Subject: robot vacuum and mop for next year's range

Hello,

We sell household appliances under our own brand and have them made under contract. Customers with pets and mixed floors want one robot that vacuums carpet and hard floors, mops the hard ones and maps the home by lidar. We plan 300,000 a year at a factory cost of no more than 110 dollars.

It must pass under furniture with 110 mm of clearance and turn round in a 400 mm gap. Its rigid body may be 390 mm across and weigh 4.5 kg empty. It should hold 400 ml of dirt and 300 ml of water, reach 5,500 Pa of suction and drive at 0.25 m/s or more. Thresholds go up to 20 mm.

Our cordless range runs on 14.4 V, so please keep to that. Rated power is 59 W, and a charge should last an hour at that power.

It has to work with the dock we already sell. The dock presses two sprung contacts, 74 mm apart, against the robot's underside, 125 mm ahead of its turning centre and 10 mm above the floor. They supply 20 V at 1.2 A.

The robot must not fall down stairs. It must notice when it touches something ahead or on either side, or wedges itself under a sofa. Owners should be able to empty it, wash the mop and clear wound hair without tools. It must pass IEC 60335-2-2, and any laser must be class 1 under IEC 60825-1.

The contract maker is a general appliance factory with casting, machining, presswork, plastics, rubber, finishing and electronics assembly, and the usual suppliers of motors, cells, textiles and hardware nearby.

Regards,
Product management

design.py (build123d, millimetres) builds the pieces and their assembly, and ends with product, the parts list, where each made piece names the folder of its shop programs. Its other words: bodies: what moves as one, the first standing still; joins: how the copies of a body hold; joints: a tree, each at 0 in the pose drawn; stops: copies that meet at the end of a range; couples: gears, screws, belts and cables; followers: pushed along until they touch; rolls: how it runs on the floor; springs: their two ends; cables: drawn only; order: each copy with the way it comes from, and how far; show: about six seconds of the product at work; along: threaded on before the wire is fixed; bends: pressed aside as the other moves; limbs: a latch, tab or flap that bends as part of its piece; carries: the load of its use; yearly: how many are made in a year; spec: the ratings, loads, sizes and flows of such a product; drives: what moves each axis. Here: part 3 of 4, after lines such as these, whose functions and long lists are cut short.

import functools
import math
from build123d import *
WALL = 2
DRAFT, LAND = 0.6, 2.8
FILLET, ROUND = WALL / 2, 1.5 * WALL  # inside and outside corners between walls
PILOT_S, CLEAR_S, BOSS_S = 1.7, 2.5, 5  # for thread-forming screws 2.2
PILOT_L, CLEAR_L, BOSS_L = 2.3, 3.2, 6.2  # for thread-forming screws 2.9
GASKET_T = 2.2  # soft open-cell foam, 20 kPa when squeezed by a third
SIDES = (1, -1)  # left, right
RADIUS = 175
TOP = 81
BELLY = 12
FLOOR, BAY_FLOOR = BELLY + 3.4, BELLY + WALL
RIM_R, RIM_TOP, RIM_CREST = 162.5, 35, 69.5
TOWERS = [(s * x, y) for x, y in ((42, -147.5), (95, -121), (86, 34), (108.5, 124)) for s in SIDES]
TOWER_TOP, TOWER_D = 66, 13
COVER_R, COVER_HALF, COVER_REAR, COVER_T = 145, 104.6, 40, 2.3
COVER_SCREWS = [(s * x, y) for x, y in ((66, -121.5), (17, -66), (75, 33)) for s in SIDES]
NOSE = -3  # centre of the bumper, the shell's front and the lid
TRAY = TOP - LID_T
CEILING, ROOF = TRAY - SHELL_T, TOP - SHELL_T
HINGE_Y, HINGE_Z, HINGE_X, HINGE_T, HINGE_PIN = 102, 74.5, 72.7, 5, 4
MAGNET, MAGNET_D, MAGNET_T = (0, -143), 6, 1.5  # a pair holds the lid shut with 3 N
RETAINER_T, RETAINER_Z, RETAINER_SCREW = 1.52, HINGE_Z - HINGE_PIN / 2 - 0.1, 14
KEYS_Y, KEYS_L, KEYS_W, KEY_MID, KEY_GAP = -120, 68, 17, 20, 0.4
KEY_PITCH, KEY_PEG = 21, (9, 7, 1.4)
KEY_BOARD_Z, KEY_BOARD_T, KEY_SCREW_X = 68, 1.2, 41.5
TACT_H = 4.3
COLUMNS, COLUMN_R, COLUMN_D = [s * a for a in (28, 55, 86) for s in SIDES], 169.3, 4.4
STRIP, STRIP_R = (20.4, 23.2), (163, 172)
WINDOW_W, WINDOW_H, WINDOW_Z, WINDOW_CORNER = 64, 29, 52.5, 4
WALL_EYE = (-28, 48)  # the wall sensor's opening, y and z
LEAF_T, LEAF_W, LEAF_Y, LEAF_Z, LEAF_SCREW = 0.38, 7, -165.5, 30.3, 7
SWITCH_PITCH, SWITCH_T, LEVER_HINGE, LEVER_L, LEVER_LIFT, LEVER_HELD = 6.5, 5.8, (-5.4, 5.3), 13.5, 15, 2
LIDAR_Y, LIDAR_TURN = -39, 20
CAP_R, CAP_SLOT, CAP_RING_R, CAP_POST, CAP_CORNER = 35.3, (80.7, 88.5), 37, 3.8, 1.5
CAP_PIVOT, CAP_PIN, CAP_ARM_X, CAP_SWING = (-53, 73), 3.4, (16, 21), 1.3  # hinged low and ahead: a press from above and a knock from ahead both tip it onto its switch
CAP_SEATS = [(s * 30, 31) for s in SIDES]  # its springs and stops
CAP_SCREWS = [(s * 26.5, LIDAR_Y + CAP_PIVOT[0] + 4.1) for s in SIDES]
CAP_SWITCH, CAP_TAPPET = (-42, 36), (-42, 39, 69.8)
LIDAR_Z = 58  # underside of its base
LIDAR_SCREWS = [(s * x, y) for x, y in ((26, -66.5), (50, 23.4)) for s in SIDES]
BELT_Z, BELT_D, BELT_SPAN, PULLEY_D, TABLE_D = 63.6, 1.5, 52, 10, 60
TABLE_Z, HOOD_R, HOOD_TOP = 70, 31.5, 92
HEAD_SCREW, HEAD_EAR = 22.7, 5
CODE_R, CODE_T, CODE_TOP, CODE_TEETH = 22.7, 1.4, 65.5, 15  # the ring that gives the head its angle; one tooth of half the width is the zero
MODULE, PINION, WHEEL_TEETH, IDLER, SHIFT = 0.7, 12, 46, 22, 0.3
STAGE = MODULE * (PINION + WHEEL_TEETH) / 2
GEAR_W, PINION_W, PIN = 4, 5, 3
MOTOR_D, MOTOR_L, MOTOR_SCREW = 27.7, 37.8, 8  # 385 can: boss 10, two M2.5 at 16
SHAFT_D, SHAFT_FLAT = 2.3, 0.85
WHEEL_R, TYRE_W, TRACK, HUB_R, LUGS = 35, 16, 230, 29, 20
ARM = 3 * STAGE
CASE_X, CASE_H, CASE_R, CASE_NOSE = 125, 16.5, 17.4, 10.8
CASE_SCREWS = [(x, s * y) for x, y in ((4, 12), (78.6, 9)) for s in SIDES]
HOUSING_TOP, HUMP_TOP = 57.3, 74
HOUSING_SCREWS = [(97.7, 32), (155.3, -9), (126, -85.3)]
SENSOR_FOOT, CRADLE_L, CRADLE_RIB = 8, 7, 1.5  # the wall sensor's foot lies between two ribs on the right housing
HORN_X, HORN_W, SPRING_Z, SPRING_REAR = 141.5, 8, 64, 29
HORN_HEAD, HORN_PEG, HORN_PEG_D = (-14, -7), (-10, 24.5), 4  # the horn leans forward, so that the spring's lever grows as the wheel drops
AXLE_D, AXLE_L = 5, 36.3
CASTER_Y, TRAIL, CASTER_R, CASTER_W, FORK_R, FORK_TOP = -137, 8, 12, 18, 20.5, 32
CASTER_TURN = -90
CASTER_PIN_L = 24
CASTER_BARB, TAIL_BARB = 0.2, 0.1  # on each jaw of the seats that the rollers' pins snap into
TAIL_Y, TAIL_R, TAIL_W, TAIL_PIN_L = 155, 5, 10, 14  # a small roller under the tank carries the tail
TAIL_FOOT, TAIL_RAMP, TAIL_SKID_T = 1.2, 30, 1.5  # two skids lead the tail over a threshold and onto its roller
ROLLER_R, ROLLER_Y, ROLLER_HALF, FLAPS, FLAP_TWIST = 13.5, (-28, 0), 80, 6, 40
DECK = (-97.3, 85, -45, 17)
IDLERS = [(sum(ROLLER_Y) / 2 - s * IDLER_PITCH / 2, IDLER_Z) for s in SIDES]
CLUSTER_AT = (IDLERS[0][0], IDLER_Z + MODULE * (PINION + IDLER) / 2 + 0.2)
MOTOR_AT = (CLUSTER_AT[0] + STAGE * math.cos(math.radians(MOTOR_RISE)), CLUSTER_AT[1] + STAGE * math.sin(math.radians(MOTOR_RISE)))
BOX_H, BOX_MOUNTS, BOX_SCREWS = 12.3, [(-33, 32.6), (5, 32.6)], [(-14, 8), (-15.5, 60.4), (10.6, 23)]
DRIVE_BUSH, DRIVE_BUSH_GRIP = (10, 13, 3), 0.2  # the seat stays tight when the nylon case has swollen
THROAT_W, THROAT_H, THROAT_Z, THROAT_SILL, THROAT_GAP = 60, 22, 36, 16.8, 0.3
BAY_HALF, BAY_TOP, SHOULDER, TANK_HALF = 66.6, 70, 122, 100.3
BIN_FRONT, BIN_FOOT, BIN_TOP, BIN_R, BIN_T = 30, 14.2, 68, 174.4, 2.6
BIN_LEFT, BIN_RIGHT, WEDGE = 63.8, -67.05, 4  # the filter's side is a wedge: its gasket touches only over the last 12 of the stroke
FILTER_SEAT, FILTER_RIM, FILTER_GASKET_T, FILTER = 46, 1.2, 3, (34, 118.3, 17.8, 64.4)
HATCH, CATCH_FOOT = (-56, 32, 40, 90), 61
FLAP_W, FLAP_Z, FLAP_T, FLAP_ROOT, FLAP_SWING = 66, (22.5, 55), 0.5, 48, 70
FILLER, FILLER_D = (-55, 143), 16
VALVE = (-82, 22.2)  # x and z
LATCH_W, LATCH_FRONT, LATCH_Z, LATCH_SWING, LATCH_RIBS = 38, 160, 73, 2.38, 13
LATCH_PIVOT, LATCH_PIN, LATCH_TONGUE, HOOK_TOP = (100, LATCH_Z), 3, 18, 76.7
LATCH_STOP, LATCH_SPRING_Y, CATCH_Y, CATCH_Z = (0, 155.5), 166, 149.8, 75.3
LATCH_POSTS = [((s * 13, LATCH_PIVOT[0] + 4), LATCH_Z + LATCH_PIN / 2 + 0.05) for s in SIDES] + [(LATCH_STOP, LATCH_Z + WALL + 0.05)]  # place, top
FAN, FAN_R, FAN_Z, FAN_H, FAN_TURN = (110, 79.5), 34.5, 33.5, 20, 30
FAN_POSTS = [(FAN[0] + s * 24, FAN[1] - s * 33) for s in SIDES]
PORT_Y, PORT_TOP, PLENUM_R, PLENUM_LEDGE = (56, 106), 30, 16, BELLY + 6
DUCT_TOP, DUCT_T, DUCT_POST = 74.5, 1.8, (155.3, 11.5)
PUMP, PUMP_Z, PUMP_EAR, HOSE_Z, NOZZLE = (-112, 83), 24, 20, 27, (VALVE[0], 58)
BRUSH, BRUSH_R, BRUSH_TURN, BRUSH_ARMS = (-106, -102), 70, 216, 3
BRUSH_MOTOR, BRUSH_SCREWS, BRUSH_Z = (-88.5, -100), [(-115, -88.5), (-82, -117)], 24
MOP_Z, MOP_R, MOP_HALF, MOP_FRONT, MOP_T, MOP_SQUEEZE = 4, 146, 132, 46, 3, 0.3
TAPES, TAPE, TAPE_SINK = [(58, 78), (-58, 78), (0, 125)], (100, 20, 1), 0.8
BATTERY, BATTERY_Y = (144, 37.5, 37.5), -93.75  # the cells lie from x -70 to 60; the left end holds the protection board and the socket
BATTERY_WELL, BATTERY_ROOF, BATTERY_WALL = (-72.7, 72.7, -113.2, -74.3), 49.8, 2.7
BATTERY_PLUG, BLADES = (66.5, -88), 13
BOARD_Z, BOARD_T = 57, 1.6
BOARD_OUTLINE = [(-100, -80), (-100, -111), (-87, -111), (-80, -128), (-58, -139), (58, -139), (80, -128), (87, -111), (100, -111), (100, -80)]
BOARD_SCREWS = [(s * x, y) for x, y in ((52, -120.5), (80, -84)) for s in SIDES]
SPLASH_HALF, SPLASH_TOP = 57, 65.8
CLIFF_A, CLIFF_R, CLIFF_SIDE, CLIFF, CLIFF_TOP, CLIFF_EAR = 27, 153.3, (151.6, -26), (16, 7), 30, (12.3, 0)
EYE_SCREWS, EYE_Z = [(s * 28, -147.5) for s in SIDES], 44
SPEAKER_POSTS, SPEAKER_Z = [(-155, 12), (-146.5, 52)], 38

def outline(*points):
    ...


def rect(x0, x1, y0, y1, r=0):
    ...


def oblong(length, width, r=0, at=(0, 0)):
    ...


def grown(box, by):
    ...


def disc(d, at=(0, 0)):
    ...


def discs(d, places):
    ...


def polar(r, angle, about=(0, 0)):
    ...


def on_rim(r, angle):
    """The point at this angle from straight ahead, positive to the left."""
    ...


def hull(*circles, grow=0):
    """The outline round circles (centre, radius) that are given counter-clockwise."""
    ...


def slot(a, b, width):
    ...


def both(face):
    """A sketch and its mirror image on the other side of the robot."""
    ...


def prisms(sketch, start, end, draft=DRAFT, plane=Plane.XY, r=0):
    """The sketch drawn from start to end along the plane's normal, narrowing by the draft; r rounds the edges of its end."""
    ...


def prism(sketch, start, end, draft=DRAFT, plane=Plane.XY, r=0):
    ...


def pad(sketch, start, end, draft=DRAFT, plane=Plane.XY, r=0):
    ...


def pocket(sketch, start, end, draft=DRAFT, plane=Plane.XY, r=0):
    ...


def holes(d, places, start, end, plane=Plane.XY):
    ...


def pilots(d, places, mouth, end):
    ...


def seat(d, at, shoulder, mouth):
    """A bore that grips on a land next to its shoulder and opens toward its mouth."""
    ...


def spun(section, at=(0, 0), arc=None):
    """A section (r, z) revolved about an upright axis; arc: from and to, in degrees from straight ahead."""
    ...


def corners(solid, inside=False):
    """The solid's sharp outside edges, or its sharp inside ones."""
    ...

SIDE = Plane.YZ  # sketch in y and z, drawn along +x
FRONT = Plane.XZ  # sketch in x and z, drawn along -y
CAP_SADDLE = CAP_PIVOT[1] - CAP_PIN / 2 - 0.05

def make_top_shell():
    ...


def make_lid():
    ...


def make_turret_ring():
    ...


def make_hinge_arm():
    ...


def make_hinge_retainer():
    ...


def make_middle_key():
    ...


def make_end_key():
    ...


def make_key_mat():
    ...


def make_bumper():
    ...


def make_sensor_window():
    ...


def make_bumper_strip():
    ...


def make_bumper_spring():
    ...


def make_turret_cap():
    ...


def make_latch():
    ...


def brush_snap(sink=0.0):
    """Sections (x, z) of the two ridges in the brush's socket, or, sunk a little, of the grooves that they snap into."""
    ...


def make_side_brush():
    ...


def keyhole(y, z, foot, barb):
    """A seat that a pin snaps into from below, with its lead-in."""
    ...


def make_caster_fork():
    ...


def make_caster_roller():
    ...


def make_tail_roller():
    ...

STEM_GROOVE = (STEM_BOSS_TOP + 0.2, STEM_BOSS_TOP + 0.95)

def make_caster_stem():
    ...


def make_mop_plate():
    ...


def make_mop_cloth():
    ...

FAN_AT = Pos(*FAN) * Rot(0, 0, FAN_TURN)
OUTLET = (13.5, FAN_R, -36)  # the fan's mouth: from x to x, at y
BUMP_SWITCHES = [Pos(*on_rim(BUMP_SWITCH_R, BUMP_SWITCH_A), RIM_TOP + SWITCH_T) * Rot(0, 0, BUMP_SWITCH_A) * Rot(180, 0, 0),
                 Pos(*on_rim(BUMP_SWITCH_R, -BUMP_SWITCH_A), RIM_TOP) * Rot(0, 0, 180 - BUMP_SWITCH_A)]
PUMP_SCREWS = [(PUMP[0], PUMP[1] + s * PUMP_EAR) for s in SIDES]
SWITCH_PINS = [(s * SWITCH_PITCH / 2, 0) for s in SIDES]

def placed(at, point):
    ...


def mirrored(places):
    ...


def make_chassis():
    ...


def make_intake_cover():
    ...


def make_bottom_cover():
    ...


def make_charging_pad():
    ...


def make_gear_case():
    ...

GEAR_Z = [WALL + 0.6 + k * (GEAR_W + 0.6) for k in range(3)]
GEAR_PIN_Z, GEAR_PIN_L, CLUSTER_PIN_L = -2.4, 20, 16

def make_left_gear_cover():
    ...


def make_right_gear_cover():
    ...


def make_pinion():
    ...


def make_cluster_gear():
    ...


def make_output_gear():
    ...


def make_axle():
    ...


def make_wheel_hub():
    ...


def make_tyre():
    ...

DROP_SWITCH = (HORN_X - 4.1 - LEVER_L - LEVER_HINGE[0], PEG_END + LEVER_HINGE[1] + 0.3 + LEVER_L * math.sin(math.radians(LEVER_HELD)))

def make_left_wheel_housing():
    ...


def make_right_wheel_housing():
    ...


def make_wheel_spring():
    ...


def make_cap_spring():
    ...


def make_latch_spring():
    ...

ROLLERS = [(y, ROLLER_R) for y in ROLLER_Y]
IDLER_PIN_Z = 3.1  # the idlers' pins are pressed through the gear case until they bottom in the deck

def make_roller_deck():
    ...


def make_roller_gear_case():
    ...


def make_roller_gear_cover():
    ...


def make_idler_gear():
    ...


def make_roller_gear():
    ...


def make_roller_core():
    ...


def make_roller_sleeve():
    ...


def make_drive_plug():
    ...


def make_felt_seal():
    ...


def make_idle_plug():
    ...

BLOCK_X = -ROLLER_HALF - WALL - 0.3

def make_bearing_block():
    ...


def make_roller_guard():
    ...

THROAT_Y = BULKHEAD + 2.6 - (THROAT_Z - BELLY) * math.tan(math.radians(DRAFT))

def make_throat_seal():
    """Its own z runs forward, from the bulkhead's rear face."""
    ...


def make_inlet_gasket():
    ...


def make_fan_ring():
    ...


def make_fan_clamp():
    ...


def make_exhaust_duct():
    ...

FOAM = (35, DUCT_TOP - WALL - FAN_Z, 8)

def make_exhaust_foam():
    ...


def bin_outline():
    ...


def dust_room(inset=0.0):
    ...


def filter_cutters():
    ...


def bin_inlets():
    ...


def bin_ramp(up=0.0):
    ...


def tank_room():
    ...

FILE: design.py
def make_bin_tub():
    with BuildPart() as tub:
        pad(bin_outline(), BIN_TOP, BIN_FOOT)
        pocket(oblong(2.6, 2.6).moved(Pos(BIN_RIGHT, BIN_FOOT) * Rot(0, 0, 45)), 0, 1.5 * FILLET - SHOULDER, 0, FRONT)  # the chamfer clears the radius of the bay's floor
        add(bin_ramp(), mode=Mode.SUBTRACT)
        pocket(dust_room(), BIN_TOP, BIN_FOOT + BIN_T, r=BIN_T / 2)  # the dirt room
        add(tank_room(), mode=Mode.SUBTRACT)
        pocket(rect(VALVE[0] - 5, VALVE[0] + 5, SHOULDER + WALL, SHOULDER + 6), BIN_TOP, BIN_FOOT + BIN_T)  # flat seat of the valve
        add(filter_cutters() + bin_inlets(), mode=Mode.SUBTRACT)
        lip = spun([(BIN_R - 2.9, BIN_FOOT + 7.3), (BIN_R - 2.7, BIN_FOOT), (BIN_R - 1, BIN_FOOT), (BIN_R - 0.8, BIN_FOOT + 8.3)], arc=(160, 200))
        add(lip & prism(rect(-30, 30, SHOULDER, 200), BIN_FOOT + 9, 0))  # the fingers hook behind it while the thumb presses the latch
        cheek, front = TAIL_PIN_L / 2 + 1.5, TAIL_Y - 3.4
        nose = front - (BIN_FOOT - TAIL_FOOT) / math.tan(math.radians(TAIL_RAMP))
        pad(both(rect(TAIL_W / 2 + 0.2, cheek, front, TAIL_Y + 3.4) + rect(cheek - TAIL_SKID_T, cheek, nose, front)), BIN_FOOT, TAIL_FOOT)  # fork of the tail roller, and its skids
        pocket(outline((nose, BIN_FOOT), (nose, TAIL_FOOT), (front, TAIL_FOOT)), -cheek, cheek, 0, SIDE)
        pocket(keyhole(TAIL_Y, TAIL_R, 0, TAIL_BARB), -TAIL_PIN_L / 2 - 0.15, TAIL_PIN_L / 2 + 0.15, 0, SIDE)
    return tub.part


def make_bin_cover():
    top = BIN_TOP + WALL
    with BuildPart() as cover:
        pad(bin_outline(), BIN_TOP, top)
        pad((disc(2 * BIN_R) - disc(2 * (BIN_R - WALL))) & rect(-TANK_HALF, TANK_HALF, SHOULDER, RADIUS), BIN_TOP, CEILING - 0.3)
        pad(dust_room(0.1) - dust_room(1.4), BIN_TOP, BIN_TOP - 1.5, 0)  # tongue that locates the weld
        pad(both(rect(LATCH_TONGUE / 2 + 0.3, 15.5, LATCH_PIVOT[0] - 3.6, LATCH_PIVOT[0] + 3.6)), top, LATCH_POSTS[0][1])  # saddles of the latch, closed by screw heads
        for at, high in LATCH_POSTS:
            pad(disc(BOSS_S, at), top, high)
            pilots(PILOT_S, [at], high, high - 5.5)
        pocket(slot(LATCH_PIVOT, (LATCH_PIVOT[0], TOP), LATCH_PIN + 0.3), -17, 17, 0, SIDE)
        pad(both(rect(LATCH_W / 2 + 0.25, LATCH_W / 2 + 1.75, LATCH_FRONT + 3, BIN_R - 2.5)), top, CEILING - 0.5)  # guide the latch
        fillet(corners(cover.part, inside=True).filter_by(GeomType.CIRCLE).sort_by(SortBy.LENGTH)[-2:], FILLET)  # root of the rear wall, on both sides of the latch
        pad(disc(3.6, (0, LATCH_SPRING_Y)), top, top + 2, 0)
        pocket(rect(*HATCH, 3), top, BIN_TOP)
        pad([oblong(1.8, 16, 0, (x - s * 0.8, sum(HATCH[2:]) / 2)) for s, x in zip(SIDES, HATCH)], BIN_TOP, CATCH_FOOT)  # catches of the hatch
        holes(FILLER_D, [FILLER], BIN_TOP, top)
    return cover.part


HATCH_Z = BIN_TOP + WALL + 1.5
HATCH_BARBS = [[(-0.55, CATCH_FOOT - 1.1), (-0.55, CATCH_FOOT - drop), (0.25, CATCH_FOOT + rise)] for drop, rise in ((0.03, -0.03), (0.48, 0.08))]  # square; 35 degrees under the tab


def make_bin_hatch():
    x0, x1, y0, y1 = HATCH
    middle = (y0 + y1) / 2
    with BuildPart() as hatch:
        pad([rect(*grown(HATCH, 4.5), 7), oblong(26, 20, 4, (x1, middle))], HATCH_Z, HATCH_Z + WALL, 0)  # with a tab to lift it by
        pad([rect(x0 + 6, x1 - 6, y + s * 0.4, y + s * 1.7) for s, y in zip(SIDES, (y0, y1))], HATCH_Z, HATCH_Z - 3, 0)
        for s, x, barb in zip(SIDES, (x0, x1), HATCH_BARBS):
            section = [(0.25, HATCH_Z), (1.7, HATCH_Z), (1.5, CATCH_FOOT - 3.5), (0.6, CATCH_FOOT - 3.5), *barb]
            pad(outline(*[(x + s * d, z) for d, z in section]), -middle - 5, -middle + 5, 0, FRONT)
    return hatch.part


def make_hatch_gasket():
    with BuildPart() as gasket:
        pad(rect(*grown(HATCH, 3.2), 6.2) - rect(*grown(HATCH, 0.7), 3.7), 0, GASKET_T, 0)
    return gasket.part


def make_filter_gasket():
    with BuildPart() as gasket:
        pad(rect(*grown(FILTER, 3.2), 2) - rect(*FILTER, 1), 0, FILTER_GASKET_T, 0)
    return gasket.part


FLAP_AT = Pos(0, BIN_FRONT + BIN_T + FLAP_T, BIN_TOP) * Rot(DRAFT, 0, 0) * Pos(0, 0, -BIN_TOP) * FRONT.location


def flap_outline():
    return rect(-FLAP_W / 2, FLAP_W / 2, *FLAP_Z, 3)


def make_inlet_flap():
    """Stuck on by its top edge: the air lifts it, and it falls shut when the fan stops."""
    with BuildPart() as flap:
        pad(flap_outline(), 0, FLAP_T, 0, Plane(FLAP_AT))
    return flap.part


def make_filler_plug():
    r = FILLER_D / 2
    with BuildPart() as plug:
        add(spun([(0, 2), (r + 3, 2), (r + 3, 0), (r + 0.3, 0), (r + 0.3, -2.1), (r + 0.7, -2.6), (r - 0.6, -5), (r - 2, -5), (r - 2, 0), (0, 0)]))
        pad(slot((r, 0), (r + 8, 0), 8), 0, 2, 0)  # pull tab
        holes(1.6, [(0, 0)], 0, 2)  # lets air in as the pump draws
    return plug.part


LIDAR_FLOOR = LIDAR_Z + WALL
BEARING_Z = LIDAR_FLOOR + 1
BEARING_EDGE = 0.3  # chamfer of the bearing 6804, and the largest radius that its seats may have
LIDAR_MOTOR_SCREWS = [(-BELT_SPAN, s * 8.5) for s in SIDES]
HEAD_SCREWS = [(s * HEAD_SCREW, 0) for s in SIDES]
BARRIER = (4.6, 8.2, 7.4)


def make_lidar_base():
    screws = [(x, y - LIDAR_Y) for x, y in LIDAR_SCREWS]
    rear, (x, y), pitch = screws[-1][1], CAP_SWITCH, 360 / CODE_TEETH
    lobes = [slot((0, 0), at, 9) for at in screws[:2]] + [slot((0, 0), at, 13) for at in CAP_SEATS]
    code = disc(2 * CODE_R + CODE_T) - disc(2 * CODE_R - CODE_T)
    gaps = [outline(*[polar(r, (k + share) * pitch) for r, share in ((20, wide), (26, wide), (26, 1), (20, 1))]) for k, wide in enumerate([0.25] + [0.5] * (CODE_TEETH - 1))]
    stop = CAP_PIVOT[1] - (CAP_SEATS[0][1] + 2.3 - CAP_PIVOT[0]) * math.tan(math.radians(CAP_SWING))
    with BuildPart() as base:
        pad([disc(68), slot((0, 0), (-BELT_SPAN, 0), 30), rect(-30, 30, 0, rear), slot(*screws[2:], 8), rect(x - 6.5, 0, 0, y + 10, 2), *lobes], LIDAR_Z, LIDAR_FLOOR, 0)
        pad(code, LIDAR_FLOOR, CODE_TOP, 1)
        fillet(corners(base.part, inside=True).filter_by_position(Axis.Z, LIDAR_FLOOR, LIDAR_FLOOR), CODE_T / 2)
        pad(disc(67) - disc(64.4), LIDAR_FLOOR, LIDAR_FLOOR + 2, 1)
        pocket(gaps, CODE_TOP, LIDAR_FLOOR + 2, 1)
        pad(disc(23.4), LIDAR_FLOOR, BEARING_Z, 0)
        pad(disc(19.9), BEARING_Z, BEARING_Z + 7)  # bonded seat of the bearing 6804
        fillet(corners(base.part, inside=True).filter_by_position(Axis.Z, BEARING_Z, BEARING_Z), BEARING_EDGE)
        pad(disc(16), LIDAR_Z, LIDAR_Z - 3, 0)
        pad(discs(4.8, CAP_SEATS), LIDAR_FLOOR, stop)  # guide the cap's springs and stop it short of the hood
        pad(oblong(SWITCH_T + 3, 15.8, 1, CAP_SWITCH) - oblong(SWITCH_T + 0.1, 12.9, 0, CAP_SWITCH), LIDAR_FLOOR, LIDAR_FLOOR + LAND, 0)  # seat of the switch
        pocket(disc(16.2), BEARING_Z + 7, LIDAR_FLOOR)
        pocket(discs(2.4, CAP_SEATS), LIDAR_Z, stop - 2)
        pocket(oblong(2.4, 11.6, 0, CAP_SWITCH), LIDAR_Z, LIDAR_FLOOR, 0)
        seat(12.6, (0, 0), LIDAR_FLOOR, LIDAR_Z - 3)
        holes(6.1, [(-BELT_SPAN, 0)], LIDAR_Z, LIDAR_FLOOR)
        holes(2.2, LIDAR_MOTOR_SCREWS, LIDAR_Z, LIDAR_FLOOR)
        holes(CLEAR_S, screws, LIDAR_Z, LIDAR_FLOOR)
    return base.part


GROOVE_R = (TABLE_D - BELT_D) / 2
GROOVE = [(HOOD_R - 0.5, BELT_Z - 1.5), (GROOVE_R, BELT_Z - 0.7), (GROOVE_R, BELT_Z + 0.7), (HOOD_R - 0.5, BELT_Z + 1.5)]


def make_turntable():
    rim, under = HOOD_R - 0.5, TABLE_Z - WALL
    with BuildPart() as table:
        add(spun([(14.5, under), (16.05, under), (16.13, BEARING_Z), (17.9, BEARING_Z), (18, under), (27.3, under), (27.5, BEARING_Z), (rim + 0.03, BEARING_Z), *GROOVE,
                  (rim - 0.1, TABLE_Z), (HOOD_R - 1.74, TABLE_Z), (HOOD_R - 1.765, TABLE_Z + 2.5), (HOOD_R - 3.2, TABLE_Z + 2.5), (HOOD_R - 3.25, TABLE_Z), (14.5, TABLE_Z)]))
        under_top = lambda: corners(table.part, inside=True).filter_by_position(Axis.Z, under, under).sort_by(SortBy.RADIUS)
        fillet(under_top()[1:], FILLET)
        fillet(under_top()[0], BEARING_EDGE)
        pad(discs(BOSS_S + 0.1, HEAD_SCREWS), TABLE_Z, TABLE_Z + HEAD_EAR)
        pilots(PILOT_S, HEAD_SCREWS, TABLE_Z + HEAD_EAR, TABLE_Z + HEAD_EAR - 5.5)
        pocket(oblong(BARRIER[0] + 0.5, BARRIER[1] + 0.4, 0, (0, CODE_R)), under - FILLET, TABLE_Z, 0)  # the light barrier reaches down to the code ring
    return table.part


LIDAR_EYES = [(x, sum(CAP_SLOT) / 2) for x in (9, -11)]  # lens and laser


def hood_eyes():
    (x, z), laser = LIDAR_EYES
    return prisms([slot((x - 4.5, z), (x + 4.5, z), 7), disc(7, laser)], 22, 50, 0, FRONT)


def make_lidar_hood():
    inner = HOOD_R - 1.68
    with BuildPart() as hood:
        add(spun([(0, HOOD_TOP), (HOOD_R - 1.5, HOOD_TOP), (HOOD_R - 0.25, HOOD_TOP - 1.2), (HOOD_R, TABLE_Z), (inner, TABLE_Z), (inner, TABLE_Z + 2.5), (inner - 0.2, HOOD_TOP - 1.6), (0, HOOD_TOP - 1.6)]))
        fillet(corners(hood.part, inside=True), 0.8)
        add(hood_eyes(), mode=Mode.SUBTRACT)
    return hood.part

PULLEY = (11.5, 4, 1.6, 2.03)  # outside, height, width of the groove, bore


def make_lidar_pulley():
    d, high, groove, bore = PULLEY
    with BuildPart() as pulley:
        pad(disc(d), -high / 2, high / 2, 0)
        chamfer(pulley.edges().filter_by(GeomType.CIRCLE), 0.3)
        pocket(disc(d + 1) - disc(PULLEY_D - BELT_D), -groove / 2, groove / 2, 0)
        holes(bore, [(0, 0)], -high, high)
    return pulley.part


# Boards
KEY_BOARD = (-46, 46, -13.5, 22)
KEY_SOCKET = (-36, 17.5)


def make_main_board():
    with BuildPart() as board:
        pad(outline(*BOARD_OUTLINE), 0, BOARD_T, 0)
        holes(2.7, BOARD_SCREWS, 0, BOARD_T)
    return board.part


def make_key_board():
    with BuildPart() as board:
        pad(rect(*KEY_BOARD), 0, KEY_BOARD_T, 0)
        holes(2.7, [(s * KEY_SCREW_X, 0) for s in SIDES], 0, KEY_BOARD_T)
    return board.part


def make_splash_cover():
    wall, seat = 1.2, BOARD_Z + BOARD_T
    front, rear = min(y for _, y in BOARD_OUTLINE) - 1.2, max(y for _, y in BOARD_OUTLINE) + 0.4
    with BuildPart() as cover:
        pad(rect(-SPLASH_HALF, SPLASH_HALF, front - 1.4, rear + 1.4), SPLASH_TOP - wall, SPLASH_TOP, 0)
        pad([rect(-SPLASH_HALF, SPLASH_HALF, y, y + s * 1.4) for s, y in zip(SIDES, (rear, front))], SPLASH_TOP - wall, BOARD_Z)
        pad(discs(8.2, BOARD_SCREWS[:2]), SPLASH_TOP - wall, seat)
        pocket(discs(5.8, BOARD_SCREWS[:2]), SPLASH_TOP, seat + wall)
        holes(CLEAR_S, BOARD_SCREWS[:2], seat, SPLASH_TOP)
    return cover.part


# Bought parts, to their sizes
def pan_screw(d, length, head, high, pointed=True):
    tip = [(0, -length), (0.1 * d, -length), (d / 2, 0.8 * d - length)] if pointed else [(0, -length), (0.38 * d, -length), (d / 2, 0.12 * d - length)]
    with BuildPart() as screw:
        add(spun([*tip, (d / 2, 0), (head / 2, 0), (head / 2, 0.55 * high), (0.32 * head, high), (0, high)]))
        pocket([oblong(d, 0.25 * d), oblong(0.25 * d, d)], high, 0.35 * high, 0)
    return screw.part


def make_short_screw():
    return pan_screw(2.2, 6.5, 4.2, 1.83)


def make_long_screw():
    return pan_screw(2.2, 8, 4.2, 1.83)


def make_large_screw():
    return pan_screw(2.9, 9.5, 5.5, 2.41)


def make_retainer_screw():
    return pan_screw(2.9, 8, 5.5, 2.41)


def make_switch_screw():
    return pan_screw(2, 10, 3.6, 1.4)


def make_coupling_nut():
    with BuildPart() as nut:
        with BuildSketch():
            RegularPolygon(4, 6, major_radius=False)
            Circle(2.5, mode=Mode.SUBTRACT)
        extrude(amount=4.7)
    return nut.part


def make_latch_screw():
    return pan_screw(2.2, 5, 7, 1.2)


def make_cap_screw():
    return pan_screw(2.2, 4.5, 10, 1.3)


def make_motor_screw():
    return pan_screw(2.5, 5, 5, 2.1, False)


def make_lidar_motor_screw():
    return pan_screw(2, 4, 4, 1.6, False)


def make_cover_screw():
    with BuildPart() as screw:
        add(spun([(0, -9.5), (0.3, -9.5), (1.45, -7.2), (1.45, -1.6), (2.75, -0.3), (2.75, 0), (0, 0)]))
        pocket([oblong(2.9, 0.7), oblong(0.7, 2.9)], 0, -1.2, 0)
    return screw.part


def dowel(length):
    with BuildPart() as pin:
        pad(disc(PIN), 0, length, 0)
        chamfer(pin.edges().filter_by(GeomType.CIRCLE), 0.3)
    return pin.part


def make_gear_pin():
    return dowel(GEAR_PIN_L)


def make_cluster_pin():
    return dowel(CLUSTER_PIN_L)


def make_idler_pin():
    return dowel(10)


def make_roller_pin():
    return dowel(16)


def make_caster_pin():
    return dowel(CASTER_PIN_L)


def make_tail_pin():
    return dowel(TAIL_PIN_L)


def sleeve_of(bore, outside, length):
    with BuildPart() as bush:
        pad(disc(outside) - disc(bore), 0, length, 0)
    return bush.part


def make_axle_bush():
    return sleeve_of(AXLE_D, 9, 5)


def make_roller_bush():
    return sleeve_of(PIN + 0.03, 6, 4)


def make_drive_bush():
    return sleeve_of(*DRIVE_BUSH)


def make_lid_magnet():
    with BuildPart() as magnet:
        pad(disc(MAGNET_D), 0, MAGNET_T, 0)
    return magnet.part


def make_hook_tape():
    with BuildPart() as tape:
        pad(oblong(*TAPE[:2]), 0, -TAPE[2], 0)
    return tape.part


def make_inner_ring():
    with BuildPart() as ring:
        add(sleeve_of(20, 23.8, 7))
        chamfer(ring.edges().filter_by(GeomType.CIRCLE).group_by(SortBy.RADIUS)[0], BEARING_EDGE)
    return ring.part


def make_outer_ring():
    with BuildPart() as ring:
        add(sleeve_of(23.8, 32, 7))
        chamfer(ring.edges().filter_by(GeomType.CIRCLE).group_by(SortBy.RADIUS)[-1], BEARING_EDGE)
    return ring.part


def make_stem_clip():
    with BuildPart() as clip:
        pad(disc(9) - disc(4) - rect(-1.7, 1.7, 0, 6), 0, 0.7, 0)
    return clip.part


def motor_can(d, length, boss, boss_h, shaft, screw, thread, encoder=False):
    with BuildPart() as motor:
        pad(disc(d), 0, -0.85 * length, 0)
        fillet(motor.edges().group_by(Axis.Z)[-1], 0.9)
        pad(disc(d - 1), -0.85 * length, -length, 0)
        pad(disc(boss), -length - 2, boss_h, 0)
        pad([oblong(2.6, 0.5, 0, (0, s * d / 3)) for s in SIDES], -length, -length - 0.12 * length, 0)  # terminals
        if encoder:
            pad(disc(d - 2), -length - 2, -length - 3.6, 0)
            pad([disc(13), oblong(4, 12, 0, (-9.5, 0))], -length - 3.6, -length - 7.5, 0)  # magnet and socket
        holes(shaft + 0.04, [(0, 0)], -4, boss_h)
        holes(thread, [(0, s * screw) for s in SIDES], -3.5, 0)
    return motor.part


def motor_shaft(d, length, shoulder=None):
    with BuildPart() as shaft:
        pad(disc(d), -3.9, length, 0)
        chamfer(shaft.edges().group_by(Axis.Z)[-1], 0.2)
        if shoulder:
            pocket(rect(SHAFT_FLAT, d, -d, d), shoulder, length, 0)  # the flat's end stops the pinion
    return shaft.part


def make_wheel_motor():
    return motor_can(MOTOR_D, MOTOR_L, 10, 2, SHAFT_D, MOTOR_SCREW, 2.5, encoder=True)


def make_roller_motor():
    return motor_can(MOTOR_D, MOTOR_L, 10, 2, SHAFT_D, MOTOR_SCREW, 2.5)


WHEEL_PINION_Z, ROLLER_PINION_Z = WALL + 0.3, BOX_H - 0.3 - PINION_W


def make_wheel_motor_shaft():
    return motor_shaft(SHAFT_D, 12, WHEEL_PINION_Z)


def make_roller_motor_shaft():
    return motor_shaft(SHAFT_D, 12, ROLLER_PINION_Z)


def make_lidar_motor():
    return motor_can(24.4, 12.3, 6, 1.2, 2, LIDAR_MOTOR_SCREWS[0][1], 2)


def make_lidar_motor_shaft():
    return motor_shaft(2, 8)


def make_fan_scroll():
    x0, x1, y = OUTLET
    with BuildPart() as scroll:
        pad(disc(2 * FAN_R), 0, FAN_H, 0)
        fillet(scroll.edges().filter_by(GeomType.CIRCLE), 7)
        pad(rect(x0, x1, y, 0), 0, FAN_H, 0)
        pad(disc(48), FAN_H, FAN_H + 3, 0)
        add(spun([(0, 1.5), (FAN_R - 6.5, 1.5), (FAN_R - 1.5, 6.5), (FAN_R - 1.5, FAN_H - 6.5), (FAN_R - 6.5, FAN_H - 1.5), (0, FAN_H - 1.5)]), mode=Mode.SUBTRACT)
        pocket(rect(x0 + 1.5, x1 - 1.6, y, 0), 1.5, FAN_H - 1.5, 0)
        holes(25, [(0, 0)], 0, 2)
        holes(3.1, [(0, 0)], FAN_H - 2, FAN_H + 3)
    return scroll.part


def make_fan_motor():
    screws = [polar(17, a) for a in (0, 120, 240)]
    with BuildPart() as motor:
        pad(hull(*[(at, 4.5) for at in screws]), 0, 1.5, 0)  # steel plate with the driver and its socket
        pad(discs(5, screws), 1.5, 3.5, 0)
        pad(disc(28), 1.5, 14, 0)
        pad(oblong(6, 13, 0, (-16.5, 0)), 0, 5, 0)
    return motor.part


def make_fan_impeller():
    blade = outline((10, -0.4), (19, 4), (24.3, 11), (23.7, 11.5), (18.5, 4.7), (10, 0.4))
    with BuildPart() as impeller:
        pad(disc(55), 12, 13.2, 0)
        pad([blade.moved(Rot(0, 0, 40 * k)) for k in range(9)], 3.2, 12, 0)
        pad(disc(55) - disc(24), 2.2, 3.2, 0)
        pad(disc(26), 13.2, FAN_H - 2, 0)
        pad(disc(3), 8, FAN_H + 2.9, 0)
    return impeller.part


def make_brush_gearmotor():
    here = lambda at: (at[0] - BRUSH[0], at[1] - BRUSH[1])
    motor, ears = here(BRUSH_MOTOR), [here(at) for at in BRUSH_SCREWS]
    with BuildPart() as unit:
        pad(hull(((0, 0), 10.2), (motor, 12.6)), 18, 28, 0)
        pad([slot(at, motor, 7) for at in ears], BRUSH_Z, BRUSH_Z + WALL, 0)
        pad(disc(20) - disc(17), BELLY, 18, 0)  # hair cup
        pad(disc(24.4, motor), 28, 49, 0)
        pad([oblong(2.6, 0.5, 0, (motor[0], motor[1] + s * 8)) for s in SIDES], 49, 52, 0)
        holes(8.1, [(0, 0)], 17, 26)
        holes(CLEAR_S, ears, BRUSH_Z, BRUSH_Z + WALL)
    return unit.part


def make_brush_output():
    with BuildPart() as shaft:
        pad(disc(8), 14.1, 25.9, 0)
        pad(oblong(6, 6, 0.8), 9, 14.1, 0)
        for plane in (FRONT, SIDE):  # grooves on all four sides: the brush fits any way round
            pocket(brush_snap(0.05), -4, 4, 0, plane)
    return shaft.part


PUMP_BARBS, PUMP_BARB_END = (-7, 7), 19


def make_pump():
    ears = [(0, s * PUMP_EAR) for s in SIDES]
    with BuildPart() as pump:
        pad(disc(30), 19, 35, 0)
        pad(slot(*ears, 7), PUMP_Z, PUMP_Z + WALL, 0)
        pad(disc(24), 35, 44, 0)
        pad(oblong(20, 15, 5), 44, 64, 0)
        pad([oblong(0.5, 2, 0, (s * 6, 0)) for s in SIDES], 64, 67, 0)
        pad(discs(3.6, [(y, HOSE_Z) for y in PUMP_BARBS]), 10, PUMP_BARB_END, 0, SIDE)
        pocket(disc(24), 21, 33, 0)
        holes(3.1, [(0, 0)], 19, 40)
        holes(2, [(y, HOSE_Z) for y in PUMP_BARBS], 5, PUMP_BARB_END, SIDE)
        holes(CLEAR_S, ears, PUMP_Z, PUMP_Z + WALL)
    return pump.part


def make_pump_rotor():
    with BuildPart() as rotor:
        pad([disc(10)] + discs(7, [polar(7, a) for a in (0, 120, 240)]), 21.2, 32.8, 0)
        pad(disc(3), 19.5, 39.9, 0)
    return rotor.part


def make_tank_valve():
    with BuildPart() as valve:
        add(spun([(2.1, -0.3), (6, -0.3), (6, 0.42), (4.8, 0.42), (4.8, 2.55), (5.2, 2.55), (5.2, 3.2), (4.2, 6), (4.2, 12), (1.2, 12), (1.2, 7), (1.75, 7), (1.75, 0.5)]))
    return valve.part


def make_tank_coupling():
    with BuildPart() as coupling:
        add(spun([(1, -15), (1.8, -15), (1.8, -9), (2.5, -9), (2.5, -1.5), (4.5, -1.5), (4.5, -0.5), (2, -0.5), (2, 6), (1.5, 6.8), (1, 6.8)]))
    return coupling.part


def make_drip_nozzle():
    with BuildPart() as nozzle:
        add(spun([(0, 10.3), (1.6, 10.3), (2.4, BELLY - 0.05), (2.1, BELLY - 0.05), (2.1, FLOOR + 4), (3, FLOOR + 4), (3, HOSE_Z + 3), (0, HOSE_Z + 3)]))
        pad(disc(3.6, (0, HOSE_Z)), 0, -8, 0, FRONT)
        holes(1.6, [(0, 0)], 10, HOSE_Z + 0.8)
        holes(1.4, [(0, HOSE_Z)], 0, -8, FRONT)
    return nozzle.part


FILTER_AT = SIDE.offset(FILTER_SEAT).location
FILTER_FACE = Pos(BIN_LEFT, SHOULDER, BIN_TOP) * Rot(0, 0, -WEDGE) * Rot(0, DRAFT, 0) * Pos(0, -SHOULDER, -BIN_TOP) * SIDE.location


def make_filter():
    y0, y1, z0, z1 = FILTER
    count, depth = 20, BIN_LEFT - FILTER_SEAT + 0.3
    ridge = [(y0 + 1.5 + k * (y1 - y0 - 3) / (2 * count), 1 + 9.4 * (k % 2)) for k in range(2 * count + 1)]
    with BuildPart() as cassette:
        pad(rect(*grown(FILTER, -0.16), 1) - rect(*grown(FILTER, -2.5)), 0, depth, 0)
        split(bisect_by=Plane(FILTER_AT.inverse() * FILTER_FACE).offset(0.3), keep=Keep.BOTTOM)
        add(prism(rect(*grown(FILTER, 3.2), 2) - rect(*grown(FILTER, -2.4)), 0, FILTER_RIM, 0).moved(FILTER_AT.inverse() * FILTER_FACE))  # the bay's wall holds it in by this rim
        pad(outline(*ridge, *[(y, d + 1.2) for y, d in ridge[::-1]]), -z0 - 2, -z1 + 2, 0, FRONT)  # pleats
    return cassette.part


def make_battery():
    with BuildPart() as pack:
        pad(oblong(BATTERY[1], BATTERY[2], 9, (0, BATTERY[2] / 2)), -BATTERY[0] / 2, BATTERY[0] / 2, 0, SIDE)
        socket, top = (BATTERY_PLUG[0], BATTERY_PLUG[1] - BATTERY_Y), BATTERY_ROOF - BELLY - 1.5
        pad(oblong(7, BLADES + 6, 0, socket), top - 9, top, 0)
        pocket(oblong(8, BLADES + 7, 0, socket), top, BATTERY[2], 0)
        pocket(oblong(2.04, BLADES + 0.04, 0, socket), top - 6.5, top, 0)
    return pack.part


def make_battery_plug():
    """Its own z starts at the roof of the battery's well."""
    latch = [(BLADES / 2 + x, z) for x, z in ((0.6, 0), (1.3, 0), (1.3, BATTERY_WALL + 0.05), (1.75, BATTERY_WALL + 0.05), (1.1, 5), (0.6, 5))]
    with BuildPart() as plug:
        pad(oblong(BLADES + 5, 5), -1.2, 0, 0)
        pad(oblong(BLADES, 3.4), 0, 5, 0)
        pad(oblong(BLADES, 2), -7.3, -1.2, 0)
        pad(both(outline(*latch)), -1.5, 1.5, 0, FRONT)
    return plug.part


LEVER_ROOT, LEVER_SPAN = (-0.1, 0.1, -2.3, 0.3), (SWITCH_T / 2 - 1.6, SWITCH_T / 2 + 1.6)


def make_switch():
    with BuildPart() as case:
        pad(rect(-6.4, 6.4, -1.5, 5, 0.4), 0, SWITCH_T, 0)
        pad([oblong(0.5, 3.6, 0, (x, -3.2)) for x in (-5.08, 0, 5.08)], SWITCH_T / 2 - 0.6, SWITCH_T / 2 + 0.6, 0)
        holes(2.1, SWITCH_PINS, 0, SWITCH_T)
        pocket(rect(*LEVER_ROOT).moved(Pos(*LEVER_HINGE)), *LEVER_SPAN, 0)
    return case.part


def make_switch_lever():
    with BuildPart() as lever:
        pad([rect(0, LEVER_L, 0.1, 0.3).moved(Rot(0, 0, LEVER_LIFT)), rect(*LEVER_ROOT)], *LEVER_SPAN, 0)
    return lever.part


def make_key_switch():
    with BuildPart() as switch:
        pad(oblong(6, 6), 0, 3.5, 0)
        pad(disc(3.5), 3.5, TACT_H, 0)
    return switch.part


def make_cliff_sensor():
    with BuildPart() as sensor:
        pad(oblong(CLIFF[0] - 0.3, CLIFF[1] - 0.3), 0, -11)
        pad(slot((0, 0), CLIFF_EAR, 5), 0, WALL, 0)
        holes(CLEAR_S, [CLIFF_EAR], 0, WALL)
        pad(oblong(CLIFF[0] + 3, CLIFF[1] - 0.4), 0, 5, 0)
        pocket([oblong(5.5, 4.5, 1, (s * 3.6, 0)) for s in SIDES], -11, -9.5, 0)  # emitter and receiver beside a divider
    return sensor.part


def make_obstacle_module():
    face = -LEAF_Y
    with BuildPart() as module:
        pad(oblong(WINDOW_W - 6, WINDOW_H - 3, 4, (0, WINDOW_Z)), face - 13.5, face, 0, FRONT)
        pad([slot(at, (at[0] * 0.85, at[1] - 6), 7) for at in EYE_SCREWS], EYE_Z, EYE_Z + WALL, 0)
        holes(8, [(x, WINDOW_Z + 3) for x in (-20, 0, 20)], face - 2, face, FRONT)  # two line lasers and the infrared camera
        holes(5, [(0, WINDOW_Z - 7)], face - 2, face, FRONT)  # dock receiver
        holes(CLEAR_S, EYE_SCREWS, EYE_Z, EYE_Z + WALL)
    return module.part


def make_wall_sensor():
    x, y = -HOUSING_SCREWS[1][0], HOUSING_SCREWS[1][1]
    foot = RIM_TOP + WALL
    with BuildPart() as sensor:
        pad(slot((x, y), (x, WALL_EYE[0]), SENSOR_FOOT), foot, foot + 1.5, 0)
        pad(oblong(12, 18, 1, (x - 2, WALL_EYE[0])), foot + 1.5, WALL_EYE[1] + 6, 0)
        holes(4.5, [(WALL_EYE[0] + s * 4, WALL_EYE[1]) for s in SIDES], x - 8, x - 6.5, SIDE)
        holes(CLEAR_L, [(x, y)], foot, foot + 2)
    return sensor.part


SPEAKER_HALF = math.dist(*SPEAKER_POSTS) / 2


def make_speaker():
    ears = [(s * SPEAKER_HALF, 0) for s in SIDES]
    with BuildPart() as box:
        pad(rect(-15, 15, 0, 12, 1), 0, 29, 0)
        pad([slot(at, (at[0] * 0.6, 4), 7) for at in ears], 0, WALL, 0)
        holes(24, [(0, 14.5)], -12, -10.5, FRONT)
        holes(CLEAR_S, ears, 0, WALL)
    return box.part


def make_ranging_head():
    with BuildPart() as head:
        pad(oblong(34, 42, 6), 0, 19, 0)
        pad(slot(*HEAD_SCREWS, 7), HEAD_EAR, HEAD_EAR + WALL, 0)
        pad(rect(-4, 4, 0, CODE_R + 4.3), 0, 1.6, 0)  # its board carries the light barrier
        pad(discs(6.4, [(x, z - TABLE_Z) for x, z in LIDAR_EYES]), 20, 25.5, 0, FRONT)
        holes(5, [(0, 0)], 0, 3)
        holes(CLEAR_S, HEAD_SCREWS, HEAD_EAR, HEAD_EAR + WALL)
    return head.part


def make_light_barrier():
    wide, long, high = BARRIER
    with BuildPart() as fork:
        pad(oblong(wide, long), 0, -high, 0)
        pocket(oblong(wide, 3), -high, -3, 0)
    return fork.part


COUPLER_GAP = (65, 65.4)  # the two ferrite pots face each other; the infrared link looks through their middle


def make_coupler_stator():
    face = COUPLER_GAP[0]
    with BuildPart() as stator:
        add(spun([(0, LIDAR_Z - 5), (6.25, LIDAR_Z - 5), (6.25, LIDAR_FLOOR), (7.5, LIDAR_FLOOR), (7.5, face), (2, face), (2, face - 2), (0, face - 2)]))
    return stator.part


def make_coupler_rotor():
    face = COUPLER_GAP[1]
    with BuildPart() as rotor:
        add(spun([(0, face + 2), (2, face + 2), (2, face), (7.5, face), (7.5, TABLE_Z), (2.5, TABLE_Z), (2.5, TABLE_Z + 3), (0, TABLE_Z + 3)]))
    return rotor.part


def make_lidar_belt():
    path = hull(((-BELT_SPAN, 0), PULLEY_D / 2), ((0, 0), TABLE_D / 2)).outer_wire()
    with BuildPart() as belt:
        with BuildSketch(Plane(path @ 0, z_dir=path % 0)):
            Circle(BELT_D / 2)
        sweep(path=path)
    return belt.part


# Places
FLIP = Rot(180, 0, 0)  # a screw that goes in from below
AFT = Rot(-90, 0, 0)  # own z toward the rear
ARMS = [Plane((s * CASE_X, -ARM, WHEEL_R), x_dir=(0, 1, 0), z_dir=(s, 0, 0)).location for s in SIDES]
BOX = SIDE.offset(DECK[1]).location
CASTER_AT = Pos(0, CASTER_Y) * Rot(0, 0, CASTER_TURN)
CASTER_AXLE = CASTER_AT * Pos(0, TRAIL, CASTER_R) * Rot(0, 90, 0)
TAIL_AXLE = Pos(0, TAIL_Y, TAIL_R) * Rot(0, 90, 0)
LIDAR_AT = Pos(0, LIDAR_Y)
ROTOR_AT = LIDAR_AT * Rot(0, 0, LIDAR_TURN)
BRUSH_AT = Pos(*BRUSH) * Rot(0, 0, BRUSH_TURN)
BLOCK_AT = SIDE.offset(BLOCK_X).location
KEY_BOARD_TOP = KEY_BOARD_Z + KEY_BOARD_T
FOAM_A, FOAM_R = 101.5, 162.5
SPEAKER_AT = Pos(*[(a + b) / 2 for a, b in zip(*SPEAKER_POSTS)], SPEAKER_Z) * Rot(0, 0, math.degrees(math.atan2(*[b - a for a, b in zip(*SPEAKER_POSTS)][::-1])))
INLET_AT = Pos(0, BIN_FRONT, BIN_TOP) * Rot(DRAFT, 0, 0) * Pos(0, 0, THROAT_Z - BIN_TOP) * FRONT.location
VALVE_AT = Pos(VALVE[0], SHOULDER, VALVE[1]) * AFT
SWITCHES = BUMP_SWITCHES + [
    Pos(*DROP_SWITCH, HOUSING_TOP + SWITCH_T) * FLIP, Pos(-DROP_SWITCH[0], DROP_SWITCH[1], HOUSING_TOP) * Rot(0, 0, 180),
    SIDE.offset(CAP_SWITCH[0] - SWITCH_T / 2).location * Pos(LIDAR_Y + CAP_SWITCH[1], LIDAR_FLOOR + 1.5)]
SWITCH_SCREWS = [(*placed(at, SWITCH_PINS[0]), z + SWITCH_T) for at, z in zip(SWITCHES, (RIM_TOP, RIM_TOP, HOUSING_TOP, HOUSING_TOP))]
LEVERS = [at * Pos(*LEVER_HINGE) for at in SWITCHES]


def meshed(driver, teeth, at, own_teeth):
    """A gear (centre, turn) whose tooth gap faces the driver's tooth."""
    way = math.degrees(math.atan2(at[1] - driver[0][1], at[0] - driver[0][0]))
    return at, way + 180 + 180 / own_teeth - (driver[1] - way) * teeth / own_teeth


def gear_at(place, z=0.0):
    return Pos(*place[0], z) * Rot(0, 0, place[1])


WHEEL_TRAIN = [((0, 0), 0)]
for stage in (1, 2, 3):
    WHEEL_TRAIN.append(meshed(WHEEL_TRAIN[-1], PINION, (stage * STAGE, 0), WHEEL_TEETH))
ROLLER_CLUSTER = meshed((MOTOR_AT, 0), PINION, CLUSTER_AT, WHEEL_TEETH)
IDLER_TRAIN = [meshed(ROLLER_CLUSTER, PINION, IDLERS[0], IDLER)]
IDLER_TRAIN.append(meshed(IDLER_TRAIN[0], IDLER, IDLERS[1], IDLER))
ROLLER_ENDS = [BOX * gear_at(meshed(idler, IDLER, at, IDLER)) for idler, at in zip(IDLER_TRAIN, ROLLERS)]
ROLLER_MIDDLES = [at * Pos(0, 0, -DECK[1]) for at in ROLLER_ENDS]

if __name__ == "__main__":
    short, long, large, motor_screw = make_short_screw(), make_long_screw(), make_large_screw(), make_motor_screw()
    pinion, cluster, shaft = make_pinion(), make_cluster_gear(), make_wheel_motor_shaft()
    gear_case, wheel_motor, gear_pin, axle_bush, output_gear = make_gear_case(), make_wheel_motor(), make_gear_pin(), make_axle_bush(), make_output_gear()
    axle, hub, tyre, wheel_spring = make_axle(), make_wheel_hub(), make_tyre(), make_wheel_spring()
    idler, idler_pin, roller_gear, core, sleeve = make_idler_gear(), make_idler_pin(), make_roller_gear(), make_roller_core(), make_roller_sleeve()
    drive_plug, idle_plug, roller_pin, roller_bush = make_drive_plug(), make_idle_plug(), make_roller_pin(), make_roller_bush()
    hinge_arm, retainer, end_key, key_switch, leaf = make_hinge_arm(), make_hinge_retainer(), make_end_key(), make_key_switch(), make_bumper_spring()
    switch, lever, cliff_sensor, contact, cap_spring = make_switch(), make_switch_lever(), make_cliff_sensor(), make_charging_pad(), make_cap_spring()
    cover_screw, latch_screw, lidar_motor_screw, cap_screw = make_cover_screw(), make_latch_screw(), make_lidar_motor_screw(), make_cap_screw()
    retainer_screw, switch_screw = make_retainer_screw(), make_switch_screw()
    magnet, tape, drive_bush, felt_seal = make_lid_magnet(), make_hook_tape(), make_drive_bush(), make_felt_seal()
    assembly = Compound(children=[
        Pos() * make_chassis(),  # Chassis-1
        Pos() * make_intake_cover(),  # Intake cover-1
        Pos() * make_bottom_cover(),  # Bottom cover-1
        *[Pos(*at, BELLY - COVER_T) * FLIP * cover_screw for at in COVER_SCREWS],  # Cover screw
        Pos() * make_top_shell(),  # Top shell-1
        *[Pos(*at, TOWER_TOP - WALL) * FLIP * large for at in TOWERS],  # Shell screw
        Pos() * make_lid(),  # Lid-1
        *[Pos(*MAGNET, z) * magnet for z in (TRAY + 0.1, TRAY - 0.1 - MAGNET_T)],  # Lid magnet
        Pos(0, LIDAR_Y, TRAY) * make_turret_ring(),  # Turret ring-1
        *[SIDE.offset(s * HINGE_X).location * Pos(HINGE_Y, HINGE_Z) * hinge_arm for s in SIDES],  # Hinge arm
        *[Pos(s * HINGE_X, HINGE_Y, RETAINER_Z - RETAINER_T) * retainer for s in SIDES],  # Hinge retainer
        *[Pos(s * HINGE_X, HINGE_Y + RETAINER_SCREW, RETAINER_Z - RETAINER_T) * FLIP * retainer_screw for s in SIDES],  # Retainer screw
        Pos(0, KEYS_Y, TRAY) * make_middle_key(),  # Middle key-1
        *[Pos(0, KEYS_Y, TRAY) * Rot(0, 0, a) * end_key for a in (0, 180)],  # End key
        Pos(0, KEYS_Y, KEY_BOARD_TOP) * make_key_mat(),  # Key mat-1
        Pos(0, KEYS_Y, KEY_BOARD_Z) * make_key_board(),  # Key board-1
        *[Pos(k * KEY_PITCH, KEYS_Y, KEY_BOARD_TOP) * key_switch for k in (-1, 0, 1)],  # Key switch
        *[Pos(s * KEY_SCREW_X, KEYS_Y, KEY_BOARD_Z) * FLIP * short for s in SIDES],  # Key board screw
        Pos(0, NOSE) * make_bumper(),  # Bumper-1
        Pos(0, NOSE) * make_sensor_window(),  # Sensor window-1
        Pos(0, NOSE) * make_bumper_strip(),  # Bumper strip-1
        *[Pos(0, NOSE) * Pos(*on_rim(COLUMN_R, a), STRIP[1] - 1.3) * FLIP * short for a in COLUMNS],  # Strip screw
        *[Pos(0, LEAF_Y, LEAF_Z) * Rot(0, a, 0) * leaf for a in (0, 180)],  # Bumper spring
        *[Pos(s * LEAF_SCREW, LEAF_Y - LEAF_T, LEAF_Z) * AFT * FLIP * short for s in SIDES],  # Spring screw
        *[at * switch for at in SWITCHES],  # Switch
        *[at * lever for at in LEVERS],  # Switch lever
        *[Pos(*at) * switch_screw for at in SWITCH_SCREWS],  # Switch screw
        *[at * gear_case for at in ARMS],  # Gear case
        ARMS[0] * make_left_gear_cover(),  # Left gear cover-1
        ARMS[1] * make_right_gear_cover(),  # Right gear cover-1
        *[arm * Pos(*at, CASE_H + WALL) * short for arm in ARMS for at in CASE_SCREWS],  # Gear case screw
        *[arm * wheel_motor for arm in ARMS],  # Wheel motor
        *[arm * shaft for arm in ARMS],  # Wheel motor shaft
        *[at * Pos(0, s * MOTOR_SCREW, WALL) * motor_screw for at in [*ARMS, BOX * gear_at((MOTOR_AT, 90))] for s in SIDES],  # Motor screw
        *[at * pinion for at in [*[arm * Pos(0, 0, WHEEL_PINION_Z) for arm in ARMS], BOX * Pos(*MOTOR_AT, ROLLER_PINION_Z)]],  # Pinion
        *[at * cluster for at in [*[arm * gear_at(WHEEL_TRAIN[k + 1], GEAR_Z[k]) for arm in ARMS for k in (0, 1)], BOX * gear_at(ROLLER_CLUSTER, BOX_H - 1) * FLIP]],  # Cluster gear
        *[arm * Pos(k * STAGE, 0, GEAR_PIN_Z) * gear_pin for arm in ARMS for k in (1, 2)],  # Gear pin
        *[arm * gear_at(WHEEL_TRAIN[3], GEAR_Z[2]) * output_gear for arm in ARMS],  # Output gear
        *[arm * Pos(ARM, 0, z) * axle_bush for arm in ARMS for z in (-3, -10)],  # Axle bush
        *[arm * Pos(ARM, 0) * axle for arm in ARMS],  # Axle
        *[arm * Pos(ARM, 0) * hub for arm in ARMS],  # Wheel hub
        *[arm * Pos(ARM, 0) * tyre for arm in ARMS],  # Tyre
        Pos() * make_left_wheel_housing(),  # Left wheel housing-1
        Pos() * make_right_wheel_housing(),  # Right wheel housing-1
        *[Pos(*at, RIM_TOP + WALL + (1.5 if k == 4 else 0)) * large for k, at in enumerate(mirrored(HOUSING_SCREWS))],  # Housing screw
        *[Pos(s * HORN_X, HORN_HEAD[1] - ARM, SPRING_Z) * AFT * wheel_spring for s in SIDES],  # Wheel spring
        CASTER_AT * make_caster_fork(),  # Caster fork-1
        CASTER_AT * make_caster_stem(),  # Caster stem-1
        CASTER_AT * Pos(0, 0, STEM_GROOVE[0] + 0.025) * make_stem_clip(),  # Stem clip-1
        CASTER_AXLE * make_caster_roller(),  # Caster roller-1
        CASTER_AXLE * Pos(0, 0, -CASTER_PIN_L / 2) * make_caster_pin(),  # Caster pin-1
        TAIL_AXLE * make_tail_roller(),  # Tail roller-1
        TAIL_AXLE * Pos(0, 0, -TAIL_PIN_L / 2) * make_tail_pin(),  # Tail pin-1
        Pos() * make_roller_deck(),  # Roller deck-1
        Pos() * make_roller_guard(),  # Roller guard-1
        BOX * make_roller_gear_case(),  # Roller gear case-1
        BOX * make_roller_gear_cover(),  # Roller gear cover-1
        *[BOX * Pos(*at, z) * short for places, z in ((BOX_MOUNTS, WALL), (BOX_SCREWS, BOX_H + WALL)) for at in places],  # Deck screw
        BOX * gear_at((MOTOR_AT, 90)) * make_roller_motor(),  # Roller motor-1
        BOX * Pos(*MOTOR_AT) * make_roller_motor_shaft(),  # Roller motor shaft-1
        BOX * Pos(*CLUSTER_AT, GEAR_PIN_Z) * make_cluster_pin(),  # Cluster pin-1
        *[BOX * gear_at(at, WALL + 0.3) * idler for at in IDLER_TRAIN],  # Idler gear
        *[BOX * Pos(*at, -IDLER_PIN_Z) * idler_pin for at in IDLERS],  # Idler pin
        *[BOX * Pos(*at, WALL - DRIVE_BUSH[2]) * drive_bush for at in ROLLERS],  # Drive bush
        *[at * roller_gear for at in ROLLER_ENDS],  # Roller gear
        *[at * core for at in ROLLER_MIDDLES],  # Roller core
        *[at * Rot(a, 0, 0) * sleeve for at, a in zip(ROLLER_MIDDLES, (0, 180))],  # Roller sleeve
        *[at * Pos(0, 0, ROLLER_HALF) * drive_plug for at in ROLLER_MIDDLES],  # Drive plug
        *[at * Pos(0, 0, ROLLER_HALF + WALL) * felt_seal for at in ROLLER_MIDDLES],  # Felt seal
        *[at * FLIP * Pos(0, 0, ROLLER_HALF) * idle_plug for at in ROLLER_MIDDLES],  # Idle plug
        *[at * FLIP * Pos(0, 0, ROLLER_HALF - 8) * roller_pin for at in ROLLER_MIDDLES],  # Roller pin
        BLOCK_AT * make_bearing_block(),  # Bearing block-1
        *[BLOCK_AT * Pos(*at, -4) * roller_bush for at in ROLLERS],  # Roller bush
        FRONT.offset(-THROAT_Y).location * Pos(0, THROAT_Z) * make_throat_seal(),  # Throat seal-1
        Pos(*BRUSH) * make_brush_gearmotor(),  # Brush gearmotor-1
        BRUSH_AT * make_brush_output(),  # Brush output-1
        BRUSH_AT * make_side_brush(),  # Side brush-1
        *[Pos(*at, BRUSH_Z + WALL) * short for at in BRUSH_SCREWS],  # Gearmotor screw
        Pos(*FAN, PORT_TOP + WALL) * make_fan_ring(),  # Fan ring-1
        FAN_AT * Pos(0, 0, FAN_Z) * make_fan_scroll(),  # Fan scroll-1
        FAN_AT * Pos(0, 0, FAN_Z) * make_fan_impeller(),  # Fan impeller-1
        FAN_AT * Pos(0, 0, FAN_Z + FAN_H + 3) * make_fan_motor(),  # Fan motor-1
        Pos(*FAN, FAN_Z + FAN_H) * make_fan_clamp(),  # Fan clamp-1
        *[Pos(*at, FAN_Z + FAN_H + WALL) * large for at in FAN_POSTS],  # Fan screw
        Pos() * make_exhaust_duct(),  # Exhaust duct-1
        Rot(0, 0, FOAM_A) * FRONT.offset(FOAM_R).location * Pos(0, FAN_Z + FOAM[1] / 2) * make_exhaust_foam(),  # Exhaust foam-1
        Pos(*DUCT_POST, FAN_Z - 0.2 + WALL) * short,  # Duct screw-1

        Pos() * make_bin_tub(),  # Bin tub-1
        Pos() * make_bin_cover(),  # Bin cover-1
        Pos() * make_bin_hatch(),  # Bin hatch-1
        Pos(0, 0, BIN_TOP + WALL) * make_hatch_gasket(),  # Hatch gasket-1
        FILTER_AT * make_filter(),  # Filter-1
        FILTER_FACE * Pos(0, 0, FILTER_RIM) * make_filter_gasket(),  # Filter gasket-1
        INLET_AT * make_inlet_gasket(),  # Inlet gasket-1
        Pos() * make_inlet_flap(),  # Inlet flap-1
        Pos(*FILLER, BIN_TOP + WALL) * make_filler_plug(),  # Filler plug-1
        VALVE_AT * make_tank_valve(),  # Tank valve-1
        VALVE_AT * make_tank_coupling(),  # Tank coupling-1
        VALVE_AT * Pos(0, 0, -3.12) * FLIP * make_coupling_nut(),  # Coupling nut-1
        Pos() * make_latch(),  # Latch-1
        Pos(0, LATCH_SPRING_Y, BIN_TOP + WALL) * make_latch_spring(),  # Latch spring-1
        *[Pos(*at, top) * latch_screw for at, top in LATCH_POSTS],  # Latch screw
        Pos(*PUMP) * make_pump(),  # Pump-1
        Pos(*PUMP) * make_pump_rotor(),  # Pump rotor-1
        *[Pos(*at, PUMP_Z + WALL) * short for at in PUMP_SCREWS],  # Pump screw
        Pos(*NOZZLE) * make_drip_nozzle(),  # Drip nozzle-1
        Pos() * make_mop_plate(),  # Mop plate-1
        *[Pos(*at, MOP_Z + TAPE_SINK) * tape for at in TAPES],  # Hook tape
        Pos(0, 0, -MOP_SQUEEZE) * make_mop_cloth(),  # Mop cloth-1
        LIDAR_AT * make_lidar_base(),  # Lidar base-1
        *[Pos(*at, LIDAR_FLOOR) * long for at in LIDAR_SCREWS],  # Lidar screw
        LIDAR_AT * Pos(0, 0, BEARING_Z) * make_inner_ring(),  # Inner ring-1
        LIDAR_AT * Pos(0, 0, BEARING_Z) * make_outer_ring(),  # Outer ring-1
        LIDAR_AT * make_coupler_stator(),  # Coupler stator-1
        ROTOR_AT * make_coupler_rotor(),  # Coupler rotor-1
        ROTOR_AT * make_turntable(),  # Turntable-1
        ROTOR_AT * Pos(0, 0, TABLE_Z) * make_ranging_head(),  # Ranging head-1
        ROTOR_AT * Pos(0, CODE_R, TABLE_Z) * make_light_barrier(),  # Light barrier-1
        *[ROTOR_AT * Pos(*at, TABLE_Z + HEAD_EAR + WALL) * short for at in HEAD_SCREWS],  # Head screw
        ROTOR_AT * make_lidar_hood(),  # Lidar hood-1
        LIDAR_AT * Pos(-BELT_SPAN, 0, LIDAR_Z) * make_lidar_motor(),  # Lidar motor-1
        LIDAR_AT * Pos(-BELT_SPAN, 0, LIDAR_Z) * make_lidar_motor_shaft(),  # Lidar motor shaft-1
        *[LIDAR_AT * Pos(*at, LIDAR_FLOOR) * lidar_motor_screw for at in LIDAR_MOTOR_SCREWS],  # Lidar motor screw
        LIDAR_AT * Pos(-BELT_SPAN, 0, BELT_Z) * make_lidar_pulley(),  # Lidar pulley-1
        LIDAR_AT * Pos(0, 0, BELT_Z) * make_lidar_belt(),  # Lidar belt-1
        LIDAR_AT * make_turret_cap(),  # Turret cap-1
        *[Pos(*at, CAP_SADDLE) * FLIP * cap_screw for at in CAP_SCREWS],  # Cap screw
        *[LIDAR_AT * Pos(*at, LIDAR_FLOOR) * cap_spring for at in CAP_SEATS],  # Cap spring
        Pos(0, BATTERY_Y, BELLY) * make_battery(),  # Battery-1
        Pos(*BATTERY_PLUG, BATTERY_ROOF) * Rot(0, 0, 90) * make_battery_plug(),  # Battery plug-1
